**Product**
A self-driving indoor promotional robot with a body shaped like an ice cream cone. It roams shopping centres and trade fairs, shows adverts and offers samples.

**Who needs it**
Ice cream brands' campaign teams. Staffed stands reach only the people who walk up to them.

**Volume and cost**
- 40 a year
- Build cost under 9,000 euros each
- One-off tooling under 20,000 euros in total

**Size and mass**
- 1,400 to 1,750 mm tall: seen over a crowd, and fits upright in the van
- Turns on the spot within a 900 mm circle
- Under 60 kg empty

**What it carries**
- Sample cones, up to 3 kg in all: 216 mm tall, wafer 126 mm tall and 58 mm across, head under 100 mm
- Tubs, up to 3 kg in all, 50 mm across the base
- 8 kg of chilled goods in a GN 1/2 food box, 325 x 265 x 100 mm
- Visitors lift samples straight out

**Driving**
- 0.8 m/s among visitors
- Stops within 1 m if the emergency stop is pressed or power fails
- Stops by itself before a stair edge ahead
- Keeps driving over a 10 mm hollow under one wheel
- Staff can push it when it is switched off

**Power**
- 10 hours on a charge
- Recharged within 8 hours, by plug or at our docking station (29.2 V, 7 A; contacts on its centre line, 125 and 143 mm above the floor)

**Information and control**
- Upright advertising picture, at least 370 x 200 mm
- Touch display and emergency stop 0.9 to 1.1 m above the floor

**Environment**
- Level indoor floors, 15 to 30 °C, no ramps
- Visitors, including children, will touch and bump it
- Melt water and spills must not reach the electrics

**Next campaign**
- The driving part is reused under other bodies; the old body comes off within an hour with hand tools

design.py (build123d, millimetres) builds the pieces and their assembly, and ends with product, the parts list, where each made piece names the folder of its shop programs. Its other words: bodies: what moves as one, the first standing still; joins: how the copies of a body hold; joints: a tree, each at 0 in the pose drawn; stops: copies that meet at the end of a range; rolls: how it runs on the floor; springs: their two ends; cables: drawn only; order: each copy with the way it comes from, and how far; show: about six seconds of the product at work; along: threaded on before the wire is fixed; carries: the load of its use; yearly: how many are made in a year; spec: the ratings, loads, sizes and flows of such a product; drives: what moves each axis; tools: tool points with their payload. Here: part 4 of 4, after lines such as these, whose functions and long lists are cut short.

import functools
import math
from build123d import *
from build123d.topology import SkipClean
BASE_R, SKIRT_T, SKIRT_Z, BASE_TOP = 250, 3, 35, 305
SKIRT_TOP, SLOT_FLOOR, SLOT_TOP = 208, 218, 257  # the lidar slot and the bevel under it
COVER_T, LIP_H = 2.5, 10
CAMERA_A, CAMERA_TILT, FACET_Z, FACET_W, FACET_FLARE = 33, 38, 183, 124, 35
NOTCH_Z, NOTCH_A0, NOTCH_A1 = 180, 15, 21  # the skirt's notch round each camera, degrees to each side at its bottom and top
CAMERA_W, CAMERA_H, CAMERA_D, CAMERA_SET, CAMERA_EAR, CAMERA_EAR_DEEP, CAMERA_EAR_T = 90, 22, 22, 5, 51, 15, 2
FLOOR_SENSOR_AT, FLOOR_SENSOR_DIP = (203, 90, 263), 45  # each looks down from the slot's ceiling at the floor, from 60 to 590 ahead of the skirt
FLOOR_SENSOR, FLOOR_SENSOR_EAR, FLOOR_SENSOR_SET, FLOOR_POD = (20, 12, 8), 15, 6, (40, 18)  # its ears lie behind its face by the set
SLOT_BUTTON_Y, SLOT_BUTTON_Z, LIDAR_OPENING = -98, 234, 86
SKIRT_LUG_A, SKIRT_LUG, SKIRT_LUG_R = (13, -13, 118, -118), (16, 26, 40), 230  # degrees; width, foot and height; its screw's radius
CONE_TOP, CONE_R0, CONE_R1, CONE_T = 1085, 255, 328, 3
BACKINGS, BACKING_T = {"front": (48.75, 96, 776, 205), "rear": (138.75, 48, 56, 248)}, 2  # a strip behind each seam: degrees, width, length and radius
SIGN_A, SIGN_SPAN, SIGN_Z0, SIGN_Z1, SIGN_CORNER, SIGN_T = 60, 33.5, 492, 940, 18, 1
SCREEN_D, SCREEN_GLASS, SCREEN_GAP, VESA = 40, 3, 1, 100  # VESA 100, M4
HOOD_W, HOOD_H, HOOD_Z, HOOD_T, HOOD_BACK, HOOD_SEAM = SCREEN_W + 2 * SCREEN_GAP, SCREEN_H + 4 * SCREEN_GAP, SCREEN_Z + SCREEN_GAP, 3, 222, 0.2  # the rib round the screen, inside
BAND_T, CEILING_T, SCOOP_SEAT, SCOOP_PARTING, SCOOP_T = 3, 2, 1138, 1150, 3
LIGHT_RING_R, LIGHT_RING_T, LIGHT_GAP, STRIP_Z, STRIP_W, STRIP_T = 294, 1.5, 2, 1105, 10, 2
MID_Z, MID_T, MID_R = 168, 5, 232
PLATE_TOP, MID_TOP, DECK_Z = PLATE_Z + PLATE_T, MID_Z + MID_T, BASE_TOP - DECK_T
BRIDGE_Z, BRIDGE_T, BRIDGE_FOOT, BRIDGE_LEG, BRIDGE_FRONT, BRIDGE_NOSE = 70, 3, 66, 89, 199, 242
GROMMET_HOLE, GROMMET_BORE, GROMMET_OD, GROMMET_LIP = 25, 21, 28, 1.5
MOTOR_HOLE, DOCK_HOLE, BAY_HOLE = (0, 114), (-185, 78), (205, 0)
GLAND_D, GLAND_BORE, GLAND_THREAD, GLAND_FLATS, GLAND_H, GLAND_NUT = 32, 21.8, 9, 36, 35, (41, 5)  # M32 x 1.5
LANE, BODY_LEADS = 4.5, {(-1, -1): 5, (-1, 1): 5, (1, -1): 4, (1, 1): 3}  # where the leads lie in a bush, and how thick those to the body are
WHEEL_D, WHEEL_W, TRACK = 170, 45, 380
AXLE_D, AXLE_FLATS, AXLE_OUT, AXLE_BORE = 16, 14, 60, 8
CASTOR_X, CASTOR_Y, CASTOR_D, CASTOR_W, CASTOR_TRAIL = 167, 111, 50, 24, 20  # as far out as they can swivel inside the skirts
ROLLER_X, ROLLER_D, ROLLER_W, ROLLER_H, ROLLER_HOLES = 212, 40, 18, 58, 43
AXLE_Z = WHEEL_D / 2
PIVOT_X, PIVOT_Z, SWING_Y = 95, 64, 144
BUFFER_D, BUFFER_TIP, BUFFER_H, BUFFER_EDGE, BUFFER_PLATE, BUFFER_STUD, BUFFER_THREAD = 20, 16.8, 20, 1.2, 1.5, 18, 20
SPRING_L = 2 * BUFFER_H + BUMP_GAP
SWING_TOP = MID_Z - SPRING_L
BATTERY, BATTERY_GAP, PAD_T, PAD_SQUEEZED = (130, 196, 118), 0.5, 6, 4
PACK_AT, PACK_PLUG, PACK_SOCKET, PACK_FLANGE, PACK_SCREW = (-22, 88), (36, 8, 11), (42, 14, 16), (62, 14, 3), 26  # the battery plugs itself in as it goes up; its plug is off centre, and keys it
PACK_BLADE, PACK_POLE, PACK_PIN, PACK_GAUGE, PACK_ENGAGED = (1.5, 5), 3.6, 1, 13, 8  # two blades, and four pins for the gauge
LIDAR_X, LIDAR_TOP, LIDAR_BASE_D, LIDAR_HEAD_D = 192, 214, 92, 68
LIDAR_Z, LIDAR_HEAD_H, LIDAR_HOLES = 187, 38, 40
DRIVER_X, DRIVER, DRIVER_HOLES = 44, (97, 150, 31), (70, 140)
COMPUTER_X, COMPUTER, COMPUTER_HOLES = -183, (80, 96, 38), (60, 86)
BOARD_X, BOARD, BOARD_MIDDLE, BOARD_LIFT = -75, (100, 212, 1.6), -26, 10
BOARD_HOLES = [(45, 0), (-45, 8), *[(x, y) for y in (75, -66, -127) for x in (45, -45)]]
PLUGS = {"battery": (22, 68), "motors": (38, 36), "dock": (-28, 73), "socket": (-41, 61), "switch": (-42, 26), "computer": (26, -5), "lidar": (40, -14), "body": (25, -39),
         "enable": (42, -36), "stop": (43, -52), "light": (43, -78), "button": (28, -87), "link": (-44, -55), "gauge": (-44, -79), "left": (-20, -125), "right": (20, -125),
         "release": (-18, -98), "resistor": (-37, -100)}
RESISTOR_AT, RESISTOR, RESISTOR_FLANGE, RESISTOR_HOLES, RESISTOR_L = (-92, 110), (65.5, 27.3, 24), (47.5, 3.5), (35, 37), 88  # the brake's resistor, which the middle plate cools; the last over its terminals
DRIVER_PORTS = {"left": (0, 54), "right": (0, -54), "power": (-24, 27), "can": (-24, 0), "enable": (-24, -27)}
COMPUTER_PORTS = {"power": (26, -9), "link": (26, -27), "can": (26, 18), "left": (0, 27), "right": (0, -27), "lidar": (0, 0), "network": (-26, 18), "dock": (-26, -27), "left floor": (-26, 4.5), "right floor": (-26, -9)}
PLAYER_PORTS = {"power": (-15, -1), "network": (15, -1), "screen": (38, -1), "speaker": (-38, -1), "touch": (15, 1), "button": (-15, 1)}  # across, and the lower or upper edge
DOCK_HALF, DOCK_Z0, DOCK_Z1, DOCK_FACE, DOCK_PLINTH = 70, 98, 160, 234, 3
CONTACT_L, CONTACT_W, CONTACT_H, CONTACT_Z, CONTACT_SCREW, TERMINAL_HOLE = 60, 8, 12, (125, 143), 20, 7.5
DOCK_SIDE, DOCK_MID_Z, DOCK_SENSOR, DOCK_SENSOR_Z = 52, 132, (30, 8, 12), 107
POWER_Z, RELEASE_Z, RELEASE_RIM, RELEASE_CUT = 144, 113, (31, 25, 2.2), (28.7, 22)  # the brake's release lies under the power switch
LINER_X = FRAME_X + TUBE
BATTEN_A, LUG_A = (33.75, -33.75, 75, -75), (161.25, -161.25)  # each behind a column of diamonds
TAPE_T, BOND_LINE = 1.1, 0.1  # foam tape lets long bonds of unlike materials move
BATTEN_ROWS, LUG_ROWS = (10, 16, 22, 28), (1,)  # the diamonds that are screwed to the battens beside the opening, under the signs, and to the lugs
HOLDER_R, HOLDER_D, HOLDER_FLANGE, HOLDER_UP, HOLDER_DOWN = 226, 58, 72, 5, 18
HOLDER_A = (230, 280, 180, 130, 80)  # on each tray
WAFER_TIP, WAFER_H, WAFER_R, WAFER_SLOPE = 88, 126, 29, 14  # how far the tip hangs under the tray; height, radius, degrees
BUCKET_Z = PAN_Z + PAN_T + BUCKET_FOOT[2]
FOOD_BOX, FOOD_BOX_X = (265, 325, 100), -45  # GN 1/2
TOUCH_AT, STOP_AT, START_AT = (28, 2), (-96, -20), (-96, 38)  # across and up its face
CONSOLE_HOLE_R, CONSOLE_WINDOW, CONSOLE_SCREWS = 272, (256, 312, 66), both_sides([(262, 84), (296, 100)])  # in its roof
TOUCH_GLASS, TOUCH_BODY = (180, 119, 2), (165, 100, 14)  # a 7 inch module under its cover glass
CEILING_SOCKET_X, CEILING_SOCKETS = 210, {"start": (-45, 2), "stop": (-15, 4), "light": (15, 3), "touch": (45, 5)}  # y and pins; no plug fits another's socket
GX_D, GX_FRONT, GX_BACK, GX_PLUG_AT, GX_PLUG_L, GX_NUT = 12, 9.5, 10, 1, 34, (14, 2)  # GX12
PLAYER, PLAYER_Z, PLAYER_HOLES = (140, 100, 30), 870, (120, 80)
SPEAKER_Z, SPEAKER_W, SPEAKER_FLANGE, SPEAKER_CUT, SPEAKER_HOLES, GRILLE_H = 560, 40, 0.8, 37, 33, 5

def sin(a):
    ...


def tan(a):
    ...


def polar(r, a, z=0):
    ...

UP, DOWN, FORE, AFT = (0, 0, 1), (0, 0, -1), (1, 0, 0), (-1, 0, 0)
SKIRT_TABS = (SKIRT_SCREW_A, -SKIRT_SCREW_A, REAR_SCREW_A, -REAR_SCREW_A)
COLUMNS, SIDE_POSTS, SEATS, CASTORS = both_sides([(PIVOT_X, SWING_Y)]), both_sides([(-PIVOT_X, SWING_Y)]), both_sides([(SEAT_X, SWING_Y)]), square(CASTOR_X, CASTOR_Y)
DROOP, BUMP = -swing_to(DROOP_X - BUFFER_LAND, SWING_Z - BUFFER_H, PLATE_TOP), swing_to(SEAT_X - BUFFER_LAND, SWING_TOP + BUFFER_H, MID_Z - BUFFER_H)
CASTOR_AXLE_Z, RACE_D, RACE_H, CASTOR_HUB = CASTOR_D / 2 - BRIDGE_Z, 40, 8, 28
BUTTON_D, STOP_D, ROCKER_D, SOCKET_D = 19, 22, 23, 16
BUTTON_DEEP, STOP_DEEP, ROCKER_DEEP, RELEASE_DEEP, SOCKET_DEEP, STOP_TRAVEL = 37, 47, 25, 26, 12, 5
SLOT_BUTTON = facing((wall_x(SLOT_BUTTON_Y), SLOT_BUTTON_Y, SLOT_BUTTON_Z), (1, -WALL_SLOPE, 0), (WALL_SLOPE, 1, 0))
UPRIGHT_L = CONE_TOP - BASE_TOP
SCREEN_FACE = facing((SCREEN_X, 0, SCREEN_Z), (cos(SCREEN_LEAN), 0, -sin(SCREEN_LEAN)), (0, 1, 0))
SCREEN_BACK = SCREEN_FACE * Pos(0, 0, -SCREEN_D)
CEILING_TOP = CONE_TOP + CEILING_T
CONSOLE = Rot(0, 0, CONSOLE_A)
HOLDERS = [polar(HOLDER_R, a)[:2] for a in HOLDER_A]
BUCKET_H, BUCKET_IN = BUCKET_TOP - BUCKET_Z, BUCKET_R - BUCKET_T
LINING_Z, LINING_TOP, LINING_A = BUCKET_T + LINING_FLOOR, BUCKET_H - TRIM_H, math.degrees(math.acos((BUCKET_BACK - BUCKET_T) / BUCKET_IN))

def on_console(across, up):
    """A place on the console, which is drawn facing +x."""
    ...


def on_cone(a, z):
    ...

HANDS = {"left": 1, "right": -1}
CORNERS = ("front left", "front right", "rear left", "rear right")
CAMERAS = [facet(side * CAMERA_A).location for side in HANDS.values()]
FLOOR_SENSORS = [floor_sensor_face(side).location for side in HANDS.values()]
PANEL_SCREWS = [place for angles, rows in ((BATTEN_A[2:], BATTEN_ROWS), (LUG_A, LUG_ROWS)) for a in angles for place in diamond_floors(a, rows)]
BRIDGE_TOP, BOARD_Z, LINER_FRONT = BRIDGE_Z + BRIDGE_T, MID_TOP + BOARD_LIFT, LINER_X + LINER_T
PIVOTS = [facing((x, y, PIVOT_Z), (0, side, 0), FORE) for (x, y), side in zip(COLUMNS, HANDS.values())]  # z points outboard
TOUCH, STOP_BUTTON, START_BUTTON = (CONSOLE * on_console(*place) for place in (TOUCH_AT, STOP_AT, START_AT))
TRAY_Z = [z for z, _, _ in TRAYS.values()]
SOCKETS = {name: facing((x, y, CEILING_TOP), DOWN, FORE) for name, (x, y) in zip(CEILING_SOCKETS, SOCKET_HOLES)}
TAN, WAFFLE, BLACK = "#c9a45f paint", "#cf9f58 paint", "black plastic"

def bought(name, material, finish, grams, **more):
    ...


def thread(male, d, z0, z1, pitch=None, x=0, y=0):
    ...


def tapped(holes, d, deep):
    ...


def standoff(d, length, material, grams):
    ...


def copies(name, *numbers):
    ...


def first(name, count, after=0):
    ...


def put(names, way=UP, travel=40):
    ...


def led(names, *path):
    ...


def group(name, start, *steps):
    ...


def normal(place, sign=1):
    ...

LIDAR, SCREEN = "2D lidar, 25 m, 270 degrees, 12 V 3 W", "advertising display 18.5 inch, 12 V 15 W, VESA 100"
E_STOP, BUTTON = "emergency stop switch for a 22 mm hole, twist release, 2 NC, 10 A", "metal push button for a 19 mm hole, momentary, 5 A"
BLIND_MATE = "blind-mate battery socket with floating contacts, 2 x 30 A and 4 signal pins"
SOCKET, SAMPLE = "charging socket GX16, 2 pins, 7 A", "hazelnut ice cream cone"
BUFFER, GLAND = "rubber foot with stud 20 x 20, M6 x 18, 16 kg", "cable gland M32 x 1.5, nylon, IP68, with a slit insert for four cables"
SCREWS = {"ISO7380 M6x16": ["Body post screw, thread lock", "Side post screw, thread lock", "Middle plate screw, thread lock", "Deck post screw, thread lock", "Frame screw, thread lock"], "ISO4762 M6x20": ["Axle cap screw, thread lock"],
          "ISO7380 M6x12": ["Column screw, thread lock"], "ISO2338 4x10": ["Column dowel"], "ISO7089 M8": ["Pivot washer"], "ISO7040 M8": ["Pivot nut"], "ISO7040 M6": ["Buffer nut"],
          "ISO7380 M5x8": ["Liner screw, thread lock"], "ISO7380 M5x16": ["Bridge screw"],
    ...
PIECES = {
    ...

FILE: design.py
    "Buffer stud, thread lock": bought(BUFFER, "zinc steel", "zinc steel", 6.35, threads=[thread(True, 6, 0, BUFFER_STUD)]),
    "Battery socket": bought(BLIND_MATE, "PA6", BLACK, 8),
    "Battery socket blade": bought(BLIND_MATE, "brass", "brass", 1.1),
    "Battery socket pin": bought(BLIND_MATE, "brass", "brass", 0.1),
    "Deck seal": bought("self-adhesive closed-cell EPDM foam strip 4 x 3, 1540 long", "foam", "black rubber", 3),
    "Cable gland": bought(GLAND, "PA6", "grey plastic", 26.8, threads=[thread(True, GLAND_D, 0, -GLAND_THREAD, 1.5)]),
    "Cable gland insert": bought(GLAND, "rubber", "black rubber", 7),
    "Cable gland nut": bought(GLAND, "PA6", "grey plastic", 4, threads=[thread(False, GLAND_D, 0, GLAND_NUT[1], 1.5)]),
    "Battery": bought("lithium iron phosphate battery 25.6 V 20 Ah with protection board, thermistor, SMBus gauge and blind-mate plug", "ABS", "#27408b plastic", 5000),
    "Motor driver": bought("two-channel hub servo driver 24 V, 15 A a channel, 30 A peak, CAN", "aluminium", "black paint", 430),
    "Navigation computer": bought("navigation computer with inertial sensor, 12 V 10 W, fanless", "aluminium", "dark grey paint", 320),
    "Interface computer": bought("quad-core interface computer with wireless network and amplifier, 12 V 6 W, fanless", "aluminium", "dark grey paint", 350, threads=tapped(PLAYER_HOLES, 4, 8)),
    "Lidar base": bought(LIDAR, "PC", BLACK, 170, threads=tapped((LIDAR_HOLES, LIDAR_HOLES), 4, 8)),
    "Lidar scanner": bought(LIDAR, "PC", BLACK, 70),
    "Depth camera": bought("stereo depth camera, USB 5 V 2 W", "aluminium", BLACK, 75),
    "Floor sensor": bought("time-of-flight range sensor, 8 x 8 zones over 45 degrees, 4 m, USB 5 V 0.3 W", "PC", BLACK, 4),
    "Brake resistor": bought("wire-wound resistor in an aluminium case, 0.68 ohm, 100 W", "aluminium", "#c8a24a paint", 115),
    "Docking sensor": bought("infrared docking receiver 5 V", "PC", BLACK, 6),
    "Advertising screen": bought(SCREEN, "steel", "#d6336c paint", 2300, threads=tapped((VESA, VESA), 4, 10)),
    "Advertising screen glass": bought(SCREEN, "glass", "#b3a6cf paint", 700),
    "Touch screen tape": bought("mounting frame of double-sided acrylic foam tape 1.1 for a 7 inch panel", "foam", "black rubber", 2),
    "Touch screen": bought("touch screen 7 inch, 1024 x 600, 5 V 3 W", "glass", BLACK, 230),
    "Speaker": bought("loudspeaker 40 mm, 4 ohm, 3 W", "steel", "blackened steel", 44),
    "LED strip": bought("self-adhesive LED strip, warm white, 24 V 8 W, 1.8 m", "silicone", "#fff4d6 plastic", 45, flexible=True),
    "Emergency stop body": bought(E_STOP, "PA6", "yellow plastic", 14, threads=[thread(True, STOP_D, -13, -0.5, 1.5)]),
    "Emergency stop button": bought(E_STOP, "PA6", "red plastic", 14),
    "Emergency stop nut": bought(E_STOP, "PA6", "grey plastic", 4, threads=[thread(False, STOP_D, 0, 6, 1.5)]),
    "Emergency stop contacts": bought(E_STOP, "PA6", "grey plastic", 28),
    **{name: bought(BUTTON, metal, metal, 25, threads=[thread(True, BUTTON_D, 0, -16, 1)]) for name, metal in (("Wake button", "brass"), ("Start button", "stainless steel"))},
    **{name: bought(BUTTON, "brass", "nickel", 4.2, threads=[thread(False, BUTTON_D, 0, 3, 1)]) for name in ("Wake button nut", "Start button nut")},
    "Power switch": bought("round rocker switch, hole 23, on-off, 16 A 250 V", "PA6", BLACK, 8.5),
    "Brake release switch": bought("rectangular rocker switch 31 x 25, cut-out 28.5 x 22, 2-pole, 16 A", "PA6", BLACK, 14.5),
    **{f"{name.title()} lead socket": bought(f"GX aviation connector, 12 mm panel socket, {pins} pins", "zinc", "nickel", 6.2, threads=[thread(True, GX_D, 0, GX_FRONT, 1)]) for name, (_, pins) in CEILING_SOCKETS.items()},
    **{f"{name.title()} lead plug": bought(f"GX aviation plug GX12-{pins}, {pins} contacts", "zinc", "nickel", 12.6, threads=[thread(False, GX_D, 3.5, GX_FRONT - GX_PLUG_AT, 1)]) for name, (_, pins) in CEILING_SOCKETS.items()},
    "Lead socket nut": bought("panel nut M12 x 1, 14 across flats, 2 high", "brass", "nickel", 1, threads=[thread(False, GX_D, 0, GX_NUT[1], 1)]),
    "Charging socket": bought(SOCKET, "zinc", "nickel", 11.7, threads=[thread(True, SOCKET_D, 0, 11.5, 1)]),
    "Charging socket nut": bought(SOCKET, "brass", "nickel", 1.4, threads=[thread(False, SOCKET_D, 0, 2, 1)]),
    "Sample wafer": bought(SAMPLE, "wafer", "#c98a52 paint", 14, prop=True),
    "Sample head": bought(SAMPLE, "ice cream", "#46352c paint", 210, prop=True),
    "Food box": bought("food storage box GN 1/2, 325 x 265 x 100", "PP", "#8d8d90 plastic", 510),
    "Bucket trim": bought("self-adhesive edge trim for 0.8 sheet, 8 high, 1.45 m", "rubber", "black rubber", 30),
    "Arm plug": bought("tube end plug or cap, plug for tube 20 x 20 x 1-2", "polyethylene", BLACK, 1.8),
    "Harness holder": bought("adhesive stand-off mount with a cable tie 4.8 x 200", "PA6", "white plastic", 4),
    "Plate grommet": bought(f"snap-in cable bush for a {GROMMET_HOLE} mm hole in {MID_T} mm plate", "PA6", BLACK, 1.2),
    "Ceiling grommet": bought(f"snap-in cable bush for a {GROMMET_HOLE} mm hole in {CEILING_T} mm sheet", "PA6", BLACK, 1),
    "Board standoff": standoff(3, BOARD_LIFT, "brass", 2.2),
    "Contact terminal": standoff(3, BOARD_LIFT, "brass", 2.2),
    "Skirt screw, nylon patch": {"bought": "ISO7380 M3x8", "finish": "blackened steel"},
    **{name: {"bought": size} for size, names in SCREWS.items() for name in names},
}

BODIES, JOINTS, STOPS, SPRINGS, DRIVES = {"chassis": []}, [], [], [], []
for n, (hand, side) in enumerate(HANDS.items(), 1):
    swing, arm, wheel, seat = f"{hand} suspension", f"{hand} arm", f"{hand} wheel", SEATS[n - 1]
    BODIES[arm] = [*copies("Swing arm", n), *copies("Pivot bush", n, n + 2), *copies("Buffer", n, n + 2), *copies("Buffer stud, thread lock", n, n + 2), *copies("Axle cap", n), *copies("Axle cap screw, thread lock", n, n + 2),
                   *copies("Hub motor stator", n), *copies("Hub motor winding", n, n + 2), *copies("Hub motor encoder", n)]
    BODIES[wheel] = [*copies("Hub motor rotor", n), *copies("Hub motor cover", n), *copies("Hub motor magnets", n), *copies("Hub motor bearing", n, n + 2), *copies("Tyre", n)]
    JOINTS += [{"name": swing, "type": "hinge", "on": "chassis", "moves": arm, "at": [PIVOT_X, side * SWING_Y, PIVOT_Z], "axis": [0, 1, 0], "range": [-DROOP, BUMP]},
               {"name": wheel, "type": "hinge", "on": arm, "moves": wheel, "at": [0, side * TRACK / 2, AXLE_Z], "axis": [0, 1, 0]}]
    STOPS += [{"joint": swing, "at": -DROOP, "between": [f"Buffer-{n + 2}", "Bottom plate-1"]}, {"joint": swing, "at": BUMP, "between": copies("Buffer", n, n + 4)}]
    SPRINGS += [{"copy": f"Suspension spring-{n}", "from": [arm, [*seat, SWING_TOP]], "to": ["chassis", [*seat, MID_Z]]}]
    DRIVES += [{"joint": wheel, "by": [f"Hub motor stator-{n}", f"Hub motor rotor-{n}"], "rated": 5, "peak": 13, "speed": 1500, "brake": False}]
for n, (corner, (x, y)) in enumerate(zip(CORNERS, CASTORS), 1):
    BODIES[f"{corner} fork"], BODIES[f"{corner} castor"] = copies("Castor fork", n), copies("Castor wheel", n)
    JOINTS += [{"name": f"{corner} swivel", "type": "hinge", "on": "chassis", "moves": f"{corner} fork", "at": [x, y, BRIDGE_Z - RACE_H], "axis": list(UP)},
               {"name": f"{corner} castor", "type": "hinge", "on": f"{corner} fork", "moves": f"{corner} castor", "at": [x + CASTOR_TRAIL, y, CASTOR_D / 2], "axis": [0, 1, 0]}]
BODIES["roller"], BODIES["stop button"] = ["Anti-tip roller-1"], ["Emergency stop button-1"]
JOINTS += [{"name": "roller", "type": "hinge", "on": "chassis", "moves": "roller", "at": [ROLLER_X, 0, BRIDGE_Z - ROLLER_H + ROLLER_D / 2], "axis": [0, 1, 0]},
           {"name": "emergency stop", "type": "slide", "on": "chassis", "moves": "stop button", "at": list(STOP_BUTTON.position), "axis": list(normal(STOP_BUTTON, -1)), "range": [0, STOP_TRAVEL]}]

PANELS = ["Front cone panel-1", "Left cone panel-1", "Right cone panel-1", "Rear cone panel-1"]
SLOT_COVERS = ["Left slot cover-1", "Right slot cover-1"]
BEDS, BEDDED = first("Front batten adhesive", 2) + first("Side batten adhesive", 2) + first("Lug adhesive", 2), first("Batten", 4) + first("Shell lug", 2)
PANEL_NUTS = [[], [], *[first("Panel nut", len(BATTEN_ROWS), n * len(BATTEN_ROWS)) for n in (0, 1)], *[copies("Panel nut", 2 * len(BATTEN_ROWS) + n) for n in (1, 2)]]  # in each of them
LININGS = ["Bucket floor lining-1", "Bucket lining-1", "Bucket back lining-1"]
TRAY_HOLDERS = [first(name, len(HOLDERS)) for name in ("Cone holder", "Tub dish")]
JOINS = [
    *[[f"{part}-{k}", f"{seat}-{n}", "press"] for part, seat in (("Pivot bush", "Swing arm"), ("Column dowel", "Pivot column")) for n in (1, 2) for k in (n, n + 2)],
    ["Battery pad-1", "Battery strap-1", "glue"],
    ["Battery-1", "Battery hatch-1", "rests"],  # the pad also presses it there, inside the bay's edges
    *[[grommet, plate, "snap"] for grommet, plate in zip(first("Plate grommet", 4) + ["Ceiling grommet-1"], ["Middle plate-1"] * 4 + ["Ceiling-1"])],
    ["Deck seal-1", "Deck-1", "glue"],
    [*SLOT_COVERS, "glue"], *[["Collar tape-1", piece, "glue"] for piece in ("Collar-1", *SLOT_COVERS)], *[[window, cover, "glue"] for window, cover in zip(first("Camera window", 2), SLOT_COVERS)],
    *[[lug, f"{end} skirt-1", "glue"] for lug, end in zip(first("Skirt lug", 4), ("Front", "Front", "Rear", "Rear"))],
    ["Dock panel-1", "Rear skirt-1", "glue"], ["Docking sensor-1", "Dock panel-1", "glue"], ["Power switch-1", "Dock panel-1", "snap"], ["Brake release switch-1", "Dock panel-1", "snap"],
    *[[member, f"Upright-{n}", "weld"] for n in (1, 2) for member in [f"Frame foot-{n}", *copies("Tray arm", n, n + 2), f"Top arm-{n}"]],
    *[[f"Arm plug-{n}", f"Tray arm-{n}", "press"] for n in range(1, 5)], *[[holder, "Liner-1", "glue"] for holder in first("Harness holder", 2)],
    *[[PANELS[end], PANELS[side], "glue"] for end in (0, 3) for side in (1, 2)], ["Screen hood-1", PANELS[0], "glue"],
    *[[f"{hand.title()} {which} seam adhesive-1", piece, "glue"] for which, end in (("front", 0), ("rear", 3)) for n, hand in enumerate(HANDS, 1) for piece in (f"{which.title()} seam backing-{n}", PANELS[end], PANELS[n])],
    *[[f"Screen bracket nut-{k}", f"Screen bracket-{(k + 1) // 2}", "press"] for k in range(1, 5)],
    *[[strip, PANELS[k], "glue"] for strip, k in zip(BEDS + first("Side sign", 2), (0, 0, 1, 2, 3, 3, 1, 2))],
    *[[bed, strip, "glue"] for bed, strip in zip(BEDS, BEDDED)], *[[nut, strip, "press"] for nuts, strip in zip(PANEL_NUTS, BEDDED) for nut in nuts],
    *[[f"Batten nut-{n}", f"Batten-{n}", "press"] for n in range(1, 5)], *[[nut, "Liner-1", "press"] for nut in first("Liner nut", 6)],
    *[["Drip pan-1", foot, "rests"] for foot in first("Frame foot", 2)], ["Bucket wall-1", "Bucket floor-1", "weld"], ["Bucket trim-1", "Bucket wall-1", "glue"],
    *[[lining, f"Bucket {steel}-1", "glue"] for lining, steel in zip(LININGS, ("floor", "wall", "floor"))],
    *[[foot, *seat] for foot in first("Bucket foot", 4) for seat in (("Bucket floor-1", "glue"), ("Drip pan-1", "rests"))], ["Food box-1", LININGS[0], "rests"],
    *[[piece, f"{tray} tray-1", "glue"] for k, tray in enumerate(("Lower", "Upper")) for piece in [f"{tray} tray rim-1", *TRAY_HOLDERS[k]]],
    ["Sample wafer-1", "Cone holder-1", "rests"],
    *[["Touch screen tape-1", piece, "glue"] for piece in ("Console-1", "Touch screen-1")], *[["Band tape-1", piece, "glue"] for piece in ("Ceiling-1", "Light band-1")],
    ["Light ring-1", "Ceiling-1", "glue"],  # a bead of glue along the ring's lower edge
    ["LED strip-1", "Light ring-1", "glue"],
    *[[post, "Scoop-1", "weld"] for post in first("Scoop post", 4)],
]

# Service: the battery unplugs itself as it comes out downward, with the robot on a stand; so come the hub motors, and the castors once the skirts are off to reach their nuts.
# The rear skirt opens on the computer and the power board; its leads have a loop of slack under the middle plate.
# With the four frame screws out and its four leads unplugged, the body lifts away on its deck, and leaves driver, lidar and cameras open from above.
# Wiring: the body's four leads are plugged in at the base before the rear skirt goes on, and hang out of the gland until liner and ceiling are in.
# They are then tied and plugged through the screen's window, and the screen goes in last. With scoop and screen off and four plugs undone, the ceiling lifts away.
ORDER = [{"put": ["Bottom plate-1"]}]
for n, castors in ((1, (1, 2)), (2, (4, 3))):
    ORDER += [group(f"bridge {n}", f"Castor bridge-{n}", put(first("Body post", 2, 2 * n - 2)), put(first("Body post screw, thread lock", 2, 2 * n - 2), DOWN),
                    *[put([f"Castor {part}-{k}" for part in ("plate", "fork", "wheel")], DOWN) for k in castors], put(first("Castor screw", 8, 8 * n - 8), DOWN, 80), put(first("Castor nut", 8, 8 * n - 8)),
                    *[put(["Roller bracket-1", "Anti-tip roller-1"], DOWN), put(first("Roller screw", 4), DOWN, 80), put(first("Roller nut", 4))] * (n == 1)),
              put(f"@bridge {n}", UP, 60)]
ORDER += [put(first("Bridge screw", 8), DOWN, 20), put(first("Bridge nut", 8), UP, 60), put(first("Battery stop", 2)), put(first("Battery stop screw, thread lock", 4), DOWN, 20),
          group("strap", "Battery strap-1", put("Battery pad-1", DOWN, 80)), put("@strap", UP, 90), put(first("Strap screw", 4)),
          *[led(copies("Strap nut", n, n + 2), (0, 0, -8), (0, side * BASE_R, 0)) for n, side in enumerate(HANDS.values(), 1)],
          put(first("Side post", 2)), put(first("Side post screw, thread lock", 2), DOWN, 20)]
for n, (hand, pivot) in enumerate(zip(HANDS, PIVOTS), 1):
    ORDER += [group(f"{hand} swing", f"Swing arm-{n}", put(f"Pivot bush-{n}", normal(pivot)), put(f"Pivot bush-{n + 2}", normal(pivot, -1)),
                    *[put([f"Buffer-{k}", f"Buffer stud, thread lock-{k}"], way) for k, way in ((n, UP), (n + 2, DOWN))]),
              group(f"{hand} pivot", f"Pivot column-{n}", put(copies("Column dowel", n, n + 2), DOWN), put(f"@{hand} swing", AFT), put(f"Pivot screw-{n}", normal(pivot), 60),
                    put(f"Pivot washer-{n}", normal(pivot, -1)), put(f"Pivot nut-{n}", normal(pivot, -1))),
              put(f"@{hand} pivot", UP, 60)]
ORDER += [
    put(first("Column screw, thread lock", 2), DOWN, 20), put(first("Suspension spring", 2), UP, SPRING_L + 5),  # with the arms hanging, the springs stand 8 proud, and the middle plate's screws draw them down
    group("lidar", "Lidar bracket-1", put(["Lidar base-1", "Lidar scanner-1"]), put(first("Lidar screw, nylon patch", 4), DOWN)),
    group("middle floor", "Middle plate-1", put(first("Plate grommet", 4)), put(["Battery socket-1", *first("Battery socket blade", 2), *first("Battery socket pin", 4)]), put(first("Battery socket screw, nylon patch", 2) + first("Deck post", 4)), put(first("Deck post screw, thread lock", 4), DOWN),
          *[put([f"Buffer-{k}", f"Buffer stud, thread lock-{k}"], DOWN) for k in (5, 6)], put(first("Buffer nut", 2))),
    put("@middle floor"), put(first("Middle plate screw, thread lock", 8)), put(["Motor driver-1", "Navigation computer-1"]), put("@lidar"), put(first("Flange screw, thread lock", 12)),
    put("Brake resistor-1"), put(first("Resistor screw, thread lock", 4)),
    *[put([name for name in BODIES[f"{hand} arm"] + BODIES[f"{hand} wheel"] if name.startswith(("Hub motor", "Tyre"))], DOWN, WHEEL_D) for hand in HANDS],
    put(first("Axle cap", 2), DOWN, 60), put(first("Axle cap screw, thread lock", 4), DOWN, 60),
    put(first("Board standoff", len(BOARD_HOLES))), put("Power board-1"), put(first("Board screw, nylon patch", len(BOARD_HOLES))),
    *[group(f"{hand} cover", SLOT_COVERS[n], put(f"Camera window-{n + 1}", normal(CAMERAS[n])), put(f"Depth camera-{n + 1}", normal(CAMERAS[n], -1), 30), put(first("Camera screw", 2, 2 * n), normal(CAMERAS[n], -1), 15),
            put(f"Floor sensor-{n + 1}", normal(FLOOR_SENSORS[n], -1), 30), put(first("Floor sensor screw", 2, 2 * n), normal(FLOOR_SENSORS[n], -1), 15),
            *[put("Wake button-1", normal(SLOT_BUTTON), 45), put("Wake button nut-1", normal(SLOT_BUTTON, -1))] * n) for n, hand in enumerate(HANDS)],
    group("slot", "@left cover", put("@right cover", (0, -1, 0)), put("Collar tape-1", FORE), put("Collar-1", FORE)), put("@slot", UP, 140), put(first("Slot cover screw, nylon patch", 4), UP, 100),
    group("deck", "Deck-1", {"put": ["Deck seal-1"], "in_place": "wound"}, put(first("Deck lug", 2), DOWN), put(first("Deck lug screw, thread lock", 2), DOWN), put(["Cable gland-1", "Cable gland insert-1"]), put("Cable gland nut-1", DOWN)),
    put("@deck"),
    *[step for n in (1, 2) for step in (group(f"frame {n}", f"Upright-{n}", put([f"Frame foot-{n}", *copies("Tray arm", n, n + 2), f"Top arm-{n}"], AFT)), put(f"@frame {n}"))],
    put(first("Frame screw, thread lock", 4), UP, 50), put(first("Arm plug", 4), AFT),
    group("front cover", "Front skirt-1", *[put(f"Skirt lug-{n}", polar(-1, SKIRT_LUG_A[n - 1])) for n in (1, 2)]), led("@front cover", (0, 0, NOTCH_Z - SKIRT_TOP - 1), (BASE_R, 0, 0)),
    group("dock", "Dock panel-1", put(first("Charging contact", 2) + ["Power switch-1", "Brake release switch-1", "Docking sensor-1"], AFT), put(first("Contact screw, nylon patch", 4) + first("Contact terminal", 2) + ["Charging socket-1"], FORE),
          put(first("Terminal screw, nylon patch", 2), FORE), put("Charging socket nut-1", AFT)),
    group("rear cover", "Rear skirt-1", put("@dock", FORE), *[put(f"Skirt lug-{n}", polar(-1, SKIRT_LUG_A[n - 1])) for n in (3, 4)]), put("@rear cover", AFT, BASE_R),
    put(first("Skirt lug screw, nylon patch", 4), DOWN, 20),
    *[put(screw_name, polar(1, a), 15) for screw_name, a in zip(first("Skirt screw, nylon patch", 6), SKIRT_TABS + SKIRT_TABS[2:])],
    *[group(f"shell mount {n}", strip, *[put(f"Batten nut-{n}", DOWN, 10)] * (a in BATTEN_A), *[put(nuts, normal(on_cone(a, 0).location, -1), 10)] * bool(nuts), put(bed, polar(1, a), 10))
      for n, (strip, nuts, bed, a) in enumerate(zip(BEDDED, PANEL_NUTS, BEDS, BATTEN_A + LUG_A), 1)],  # the adhesive is laid on as a bead, and takes its shape as the strip is pressed home
    group("cone", PANELS[0], put("Screen hood-1", FORE, CONE_R1 - HOOD_BACK), put(PANELS[1:3], AFT), put(PANELS[3], AFT),
          *[put(name, polar(-1, HANDS[hand] * a)) for which, (a, *_) in BACKINGS.items() for n, hand in enumerate(HANDS, 1) for name in (f"{hand.title()} {which} seam adhesive-1", f"{which.title()} seam backing-{n}")],
          *[put(f"@shell mount {n}", polar(-1, a)) for n, a in enumerate(BATTEN_A + LUG_A, 1)],
          *[put(f"{part}-{n}", normal(place), 15) for n, place in enumerate(PANEL_SCREWS, 1) for part in ("Panel washer", "Panel screw, nylon patch")]),
    put("@cone", UP, UPRIGHT_L + 10), put(first("Shell screw, thread lock", 6), UP, 20),
    group("front wall", "Liner-1", put(first("Liner nut", 6) + first("Harness holder", 2) + ["Interface computer-1"], FORE), put(first("Computer screw, thread lock", 4) + ["Speaker-1"], AFT), put("Speaker grille-1", AFT), put(first("Speaker screw", 4), AFT), put(first("Speaker nut", 4), FORE)),
    put("@front wall", UP, UPRIGHT_L + 10), put(first("Liner screw, thread lock", 6), AFT, 50),
    group("console", "Console-1", put("Touch screen tape-1", normal(TOUCH)), put(["Touch screen-1", "Start button-1"], normal(TOUCH), 45), put(["Emergency stop body-1", "Emergency stop button-1"], normal(TOUCH)),
          *[led(name, normal(TOUCH, -back), (CONSOLE * on_console(0, up)).position - button.position, (0, 0, 130))
            for name, button, up, back in (("Emergency stop nut-1", STOP_BUTTON, STOP_AT[1], 45), ("Emergency stop contacts-1", STOP_BUTTON, STOP_AT[1], 30), ("Start button nut-1", START_BUTTON, START_AT[1], 40))]),
    group("light", "Light ring-1", {"put": ["LED strip-1"], "in_place": "wound"}),
    group("ceiling", "Ceiling-1", put(["Ceiling grommet-1", *[f"{name.title()} lead socket-1" for name in CEILING_SOCKETS]]), put(first("Lead socket nut", 4), DOWN), put("@console", DOWN), put(first("Console screw", 4)), put("@light"), put("Band tape-1"), put("Light band-1")),
    put("@ceiling", UP, 130), put(first("Ceiling screw", 4) + first("Batten screw, thread lock", 4), UP, 60), led(first("Ceiling nut", 2), (0, 0, -130), (-2 * BASE_R, 0, 0)), put(first("Ceiling nut", 2, 2), DOWN, 70),
    led([f"{name.title()} lead plug-1" for name in CEILING_SOCKETS], (0, 0, PLAYER_Z - CONE_TOP), (CONE_R1, 0, 0)),
    *[group(f"mount {n}", f"Screen bracket-{n}", put(first("Screen bracket nut", 2, 2 * n - 2), FORE, 20)) for n in (1, 2)],
    group("screen", ["Advertising screen-1", "Advertising screen glass-1"], *[put(f"@mount {n}", normal(SCREEN_FACE, -1)) for n in (1, 2)], put(first("Screen bracket screw, thread lock", 4), normal(SCREEN_FACE, -1), 90)),
    put("@screen", normal(SCREEN_FACE), 160), put(first("Screen screw, thread lock", 4), AFT),
    group("scoop", "Scoop-1", put(first("Scoop post", 4), DOWN)), put("@scoop", UP, 60), led(first("Scoop screw", 4), (0, 0, -150), (-2 * BASE_R, 0, 0)),
]
for k, tray_name in enumerate(("Lower", "Upper")):
    ORDER += [group(f"tray {k + 1}", f"{tray_name} tray-1", put(f"{tray_name} tray rim-1", DOWN), put(TRAY_HOLDERS[k])), put(f"@tray {k + 1}", AFT, 2 * BASE_R),
              put(first("Tray screw", 4, 4 * k)), led(first("Tray nut", 2, 4 * k), (0, 0, -50), (-2 * BASE_R, 0, 0)), put(first("Tray nut", 2, 4 * k + 2), DOWN, 60)]
ORDER += [
    led("Drip pan-1", (0, 0, 80), (-2 * BASE_R, 0, 0)),
    group("bucket", "Bucket floor-1", put("Bucket wall-1", UP, BUCKET_H + 5), put(first("Bucket foot", 4), DOWN), *[put(lining, UP, BUCKET_H + 5) for lining in LININGS], put("Bucket trim-1"), put("Food box-1", UP, BUCKET_H + 5)), led("@bucket", (0, 0, 100), (-2 * BASE_R, 0, 0)),
    *[put(f"Side sign-{n}", polar(1, side * SIGN_A)) for n, side in enumerate(HANDS.values(), 1)],
    put("Battery-1", DOWN, BATTERY[2] + 10), put("Battery hatch-1", DOWN), put(first("Hatch screw, nylon patch", 4), DOWN, 20),
    led(["Sample wafer-1", "Sample head-1"], (0, 0, WAFER_TIP + HOLDER_UP + 0.5), polar(BASE_R, HOLDER_A[0])),
]


def cable(d, *corners, end="chassis", finish="black rubber"):
    """A lead through its corners, each rounded to 3.5 diameters; its last bend and its end move with the body end."""
    points = [Vector(corner) for corner in corners]
    ways = [(b - a).normalized() for a, b in zip(points, points[1:])]
    stations = [(points[0], ways[0])]
    for corner, before, after in zip(points[1:], ways, ways[1:]):
        lead = 3.5 * d * tan(before.get_angle(after) / 2)
        stations += [(corner - before * lead, before), (corner + after * lead, after)]
    stations.append((points[-1], ways[-1]))
    return {"d": d, "finish": finish, "through": [[end if k >= len(stations) - 3 else "chassis", [round(v, 1) for v in point], [round(v, 3) for v in way]] for k, (point, way) in enumerate(stations)]}


def rising(point, z):
    return [point, (point[0], point[1], z)]


def falling(point, z):
    return rising(point, z)[::-1]


def plug(name, dx=0, dy=0):
    return (BOARD_X + PLUGS[name][0] + dx, PLUGS[name][1] + dy, BOARD_Z + BOARD[2])


def driver_port(name, dx=0, dy=0):
    return (DRIVER_X + DRIVER_PORTS[name][0] + dx, DRIVER_PORTS[name][1] + dy, MID_TOP + DRIVER[2])


def computer_port(name):
    return (COMPUTER_X + COMPUTER_PORTS[name][0], COMPUTER_PORTS[name][1], MID_TOP + COMPUTER[2])


def player_port(name):
    return (LINER_FRONT + PLAYER[2] / 2, PLAYER_PORTS[name][0], PLAYER_Z + PLAYER_PORTS[name][1] * PLAYER[1] / 2)


def pack_pin(dx):
    return (PACK_AT[0] + dx, PACK_AT[1], MID_TOP + PACK_FLANGE[2])


def lane(hole, i, j, *heights):
    """One of the four places in a cable bush, at each of the heights."""
    return [(hole[0] + LANE * i, hole[1] + LANE * j, z) for z in heights]


def at(place, x=0, y=0, z=0):
    return tuple((place * Pos(x, y, z)).position)


def motor_lead(hand, side):
    y, axle_end = side * MOTOR_HOLE[1], side * (TRACK / 2 - AXLE_OUT)
    loop = [(0, y, 138), (46, y - 3 * side, 138), (46, y - 6 * side, AXLE_Z), (0, y - 6 * side, AXLE_Z)]  # slack for the suspension
    return cable(6, *rising(driver_port(hand, -3), 230), (0, y, 230), *loop, (0, axle_end + side * 40, AXLE_Z), end=f"{hand} arm")

def camera_lead(hand, side, place):
    corner = at(place, 0, CAMERA_H / 2 + 9, -18)
    return cable(4, at(place, 0, CAMERA_H / 2, -18), corner, *rising(polar(128, side * CAMERA_A, corner[2]), 256), (-32, side * 64, 256), *falling(computer_port(hand), 256))


def dock_lead(y, z, out, slack, up, *onward, d, **more):
    """From the back of the dock panel round a flat loop that reaches to the slack's (x, y), up its lane, and on."""
    return cable(d, (-DOCK_FACE + out, y, z), (slack[0], y, z), (*slack, z), (up[0][0], slack[1], z), *up, *onward, **more)


def bay_lead(d, name, *way, bow, **more):
    """Up the front bay, round a bow of slack that reaches to x = bow, and into its plug under the ceiling."""
    x, y, z = at(SOCKETS[name], z=GX_PLUG_AT + GX_PLUG_L)
    return cable(d, *way, (*way[-1][:2], z - 97), (bow, y, z - 62), (x, y, z - 27), (x, y, z), **more)


def console_lead(d, name, i, j, high, inside, **more):
    """From its socket over the ceiling, and down through the bush to the points inside the console."""
    down = at(CONSOLE, CONSOLE_HOLE_R + LANE * i, LANE * j, high)
    return cable(d, *rising(at(SOCKETS[name], z=-GX_BACK), high), *rising(down, inside[0][2]), *inside, **more)


def floor_lead(hand, place, high):
    corner = at(place, z=(place.position.Z - high) / sin(FLOOR_SENSOR_DIP))
    return cable(3, at(place, z=-FLOOR_SENSOR[2]), corner, *falling(computer_port(f"{hand} floor"), high), finish="grey rubber")


def resistor_lead(i, high):
    x, y, z = RESISTOR_AT[0] + i * RESISTOR_L / 2, RESISTOR_AT[1], MID_TOP + RESISTOR[2] / 2
    return cable(3, *rising((x, y, z), high), *falling(plug("resistor", dy=2.5 * i), high), finish="white rubber")


# Supply rails
#   Battery, 25.6 V 20 Ah (29.2 V full), with its own protection and gauge, through its socket and the 20 A fuse on the power board; 2.5 mm2 wires, XT60 plugs.
#   Motor rail, 25.6 V 16 A: main relay -> motor driver, which limits its input to 16 A (13 A give the rated torque at full speed).
#   Switched rail, 25.6 V 5 A fuse: power switch -> the board's controller (5 V), both converters, the stop loop and the LED strip (0.3 A, dimmed by a MOSFET).
#   Base rail, 12 V 3 A: navigation computer (with cameras, floor sensors and docking sensor on its 5 V) and lidar.
#   Body rail, 12 V 3 A: interface computer, which feeds the advertising screen, the touch screen and the speaker.
#     The controller switches each 12 V rail: on by the wake button, off when the battery runs low.
#   Charging, 29.2 V 7 A: dock contacts or socket, each through a pair of diodes, and the 10 A fuse. Dock and charger are units of their own.
#     The controller senses both inlets, and keeps the drives off while the charger's lead is in.
#   Mean draw, 46 W for 10 hours on nine tenths of the battery: screens 12 and light 3, both dimmed; computers 11, sensors 6.5, converters 3, relays and driver 2.5,
#     driving 8 (a third of the time, at 0.8 m/s). With everything at full, 72 W and 6.4 hours.
# Stop loop and brake
#   The emergency stop's two closed contacts and one pole of the brake release, in series, feed the main relay, the brake relay, the precharge and the driver's enable; the controller switches each.
#   Stop pressed, power off or battery flat, the brake relay drops, and both motors feed the brake resistor through a diode bridge each and the release's other pole:
#     74 N and 8 A at 1 m/s, which stops it in about half a metre and keeps all castors down. The computers run on after a stop.
#   Released, the stop starts nothing: the start button has the controller precharge the driver, check the motor rail and close the relays.
#   To push the robot, staff switch the brake release off: the wheels run free without any power, and the drives can't start until it is on again.
#     Pushed against the brake at a brisk 1.4 m/s, it would put 12 A and 93 W into the 100 W resistor.
#   There is no holding brake: it is for level floors, without steps or slopes.
# Drives and inputs
#   Each hub motor: one channel of the driver (15 A, 30 A peak); phases, Hall sensors and encoder share the lead through its axle. A second lead takes its phases to its brake bridge. No fans.
#   Navigation computer: CAN to the driver, USB to lidar, cameras and floor sensors, docking sensor, serial link to the power board, Ethernet to the interface computer.
#     It stops the robot where a floor sensor finds the floor missing, or something low on it; that takes 0.4 m from 0.8 m/s. It backs only on to its dock, at a creep.
#   Wake button and the battery's gauge -> power board. Start button and touch screen -> interface computer.
#   The stop, start, light and touch leads part at the ceiling's sockets.
#   Battery, motor rail, brake resistor and dock contacts have single wires; each other lead is a sheathed cable with all the cores that its part needs.
#   Each duty has a socket of its own kind or pin count on the power board. The plugs and ring lugs on the leads' ends in the base are not drawn
OVER_CEILING, LIDAR_BACK, LEFT_DOCK, RIGHT_DOCK = CEILING_TOP + 35, LIDAR_X - LIDAR_BASE_D / 2, DOCK_HOLE, (DOCK_HOLE[0], -DOCK_HOLE[1])
STRIP_END = polar(LIGHT_RING_R + STRIP_T / 2, 3 * LIGHT_GAP, STRIP_Z + STRIP_W / 2)
POLES, XT60 = ((-1, "red rubber"), (1, "black rubber")), 3.6
CABLES = [
    *[cable(3.5, *rising(pack_pin(PACK_POLE * i), 222), *falling(plug("battery", XT60 * i), 222), finish=colour) for i, colour in POLES],
    cable(4, *rising(pack_pin(PACK_GAUGE), 286), *falling(plug("gauge"), 286), finish="grey rubber"),
    *[cable(3.5, *rising(plug("motors", dy=XT60 * i), 228), *falling(driver_port("power", dy=2 * i), 228), finish=colour) for i, colour in POLES],
    *[cable(5, *rising(driver_port(hand, 3.5), high), *falling(plug(hand), high)) for hand, high in zip(HANDS, (284, 246))],
    cable(3, *rising(plug("enable"), 226), *falling(driver_port("enable"), 226), finish="yellow rubber"),
    *[motor_lead(hand, side) for hand, side in HANDS.items()],
    *[dock_lead(0, z, BOARD_LIFT - DOCK_PLINTH + 1.6, (-152, 112), lane(LEFT_DOCK, -i, -1, z, 222 + 2 * i), *falling(plug("dock", 2.5 * i), 222 + 2 * i), d=3, finish=colour) for z, i, colour in zip(CONTACT_Z, (1, -1), ("red rubber", "black rubber"))],
    dock_lead(DOCK_SIDE, DOCK_MID_Z, COVER_T + SOCKET_DEEP, (-110, 122), lane(LEFT_DOCK, 0, 1, DOCK_MID_Z, 230), *falling(plug("socket"), 230), d=5),
    dock_lead(-DOCK_SIDE, POWER_Z, ROCKER_DEEP, (-110, -122), lane(RIGHT_DOCK, 0, -1, POWER_Z, 240), *falling(plug("switch"), 240), d=4),
    dock_lead(-DOCK_SIDE, RELEASE_Z, RELEASE_DEEP, (-120, -132), lane(RIGHT_DOCK, -1, 1, RELEASE_Z, 274), *falling(plug("release"), 274), d=6),
    resistor_lead(-1, 266), resistor_lead(1, 266),
    dock_lead(0, DOCK_SENSOR_Z, DOCK_SENSOR[2], (-152, -112), lane(RIGHT_DOCK, 1, 1, DOCK_SENSOR_Z, 228), *falling(computer_port("dock"), 228), d=3),
    cable(4, *rising(plug("computer"), 246), *falling(computer_port("power"), 246)),
    cable(3, *rising(plug("link"), 228), *falling(computer_port("link"), 228), finish="grey rubber"),
    cable(4, *rising(driver_port("can"), 252), *falling(computer_port("can"), 252), finish="grey rubber"),
    cable(3, (LIDAR_BACK, -3, 196), *rising((LIDAR_BACK - 24, -14, 196), 220), *falling(plug("lidar"), 220)),
    cable(4, (LIDAR_BACK, 3, 196), *rising((LIDAR_BACK - 24, 3, 196), 258), *falling(computer_port("lidar"), 258), finish="grey rubber"),
    *[camera_lead(hand, side, place) for (hand, side), place in zip(HANDS.items(), CAMERAS)],
    *[floor_lead(hand, place, 292) for hand, place in zip(HANDS, FLOOR_SENSORS)],
    cable(4, at(SLOT_BUTTON, z=-BUTTON_DEEP), at(SLOT_BUTTON, z=-BUTTON_DEEP - 14), *falling(plug("button"), SLOT_BUTTON_Z + 4), finish="grey rubber"),
    cable(BODY_LEADS[-1, -1], *rising(plug("body"), 277), *lane(BAY_HOLE, -1, -1, 277, 700), *falling(player_port("power"), 790)),
    cable(BODY_LEADS[-1, 1], *rising(computer_port("network"), 277), *lane(BAY_HOLE, -1, 1, 277, 700), *falling(player_port("network"), 790), finish="blue rubber"),
    bay_lead(BODY_LEADS[1, -1], "stop", *rising(plug("stop"), 270), *lane(BAY_HOLE, 1, -1, 270), bow=262, finish="yellow rubber"),
    bay_lead(BODY_LEADS[1, 1], "light", *rising(plug("light"), 265), *lane(BAY_HOLE, 1, 1, 265), bow=262),
    bay_lead(5, "touch", player_port("touch"), bow=250),
    bay_lead(4, "start", player_port("button"), bow=250, finish="grey rubber"),
    console_lead(BODY_LEADS[1, -1], "stop", 1, -1, OVER_CEILING + 6, [at(STOP_BUTTON, -5, y, 8 - STOP_DEEP) for y in (38, 19)], finish="yellow rubber"),
    cable(BODY_LEADS[1, 1], *rising(at(SOCKETS["light"], z=-GX_BACK), STRIP_END[2]), (LIGHT_RING_R + 8, 0, STRIP_END[2]), STRIP_END),
    console_lead(5, "touch", 0, 1, OVER_CEILING - 6, [at(TOUCH, z=TAPE_T - TOUCH_BODY[2])]),
    console_lead(4, "start", -1, -1, OVER_CEILING, [at(START_BUTTON, z=-BUTTON_DEEP - more) for more in (18, 0)], finish="grey rubber"),
    cable(5, *rising(player_port("screen"), SCREEN_BACK.position.Z), at(SCREEN_BACK, PLAYER_PORTS["screen"][0])),
    cable(3, *rising(player_port("speaker"), SPEAKER_Z + 80), *falling((LINER_X + 12, 0, SPEAKER_Z + 15), SPEAKER_Z + 40)),
]
SHOW = [{"light": True, "seconds": 0.6},
        {"move": {"roll": -400}, "seconds": 1.5},
        {"move": {f"{corner} swivel": 180 for corner in CORNERS}, "seconds": 0.6},
        {"move": {"roll": 500}, "seconds": 2},
        {"move": {"left suspension": BUMP, "right suspension": BUMP}, "seconds": 0.4},
        {"move": {"left suspension": 0, "right suspension": 0}, "seconds": 0.4},
        {"move": {"left wheel": -360, "right wheel": 360}, "seconds": 1.5}]

product = {
    "name": "Promotional mobile robot with an ice cream cone body",
    "yearly": 40,
    "pieces": PIECES,
    "bodies": BODIES,
    "joins": JOINS,
    "joints": JOINTS,
    "stops": STOPS,
    "springs": SPRINGS,
    "drives": DRIVES,
    "rolls": {"along": list(FORE), "wheels": [["left wheel", "Tyre-1"], ["right wheel", "Tyre-2"], *[[f"{corner} castor", f"Castor wheel-{n}"] for n, corner in enumerate(CORNERS, 1)]]},
    "tools": [{"on": "Lower tray-1", "at": [-100, 0, TRAY_Z[0]], "payload_kg": 3}, {"on": "Upper tray-1", "at": [-100, 0, TRAY_Z[1]], "payload_kg": 3}, {"on": "Food box-1", "at": [FOOD_BOX_X, 0, BUCKET_Z + LINING_Z + 3], "payload_kg": 8}],
    "carries": [{"on": ["Lower tray-1"], "newtons": 30}, {"on": ["Upper tray-1"], "newtons": 30}, {"on": ["Food box-1"], "newtons": 80}],
    "cables": CABLES,
    "order": ORDER,
    "show": SHOW,
    "spec": {"grams": 48500, "volts": 25.6, "watts": 50, "run_hours": 10, "size": [None, None, 1590]},
}
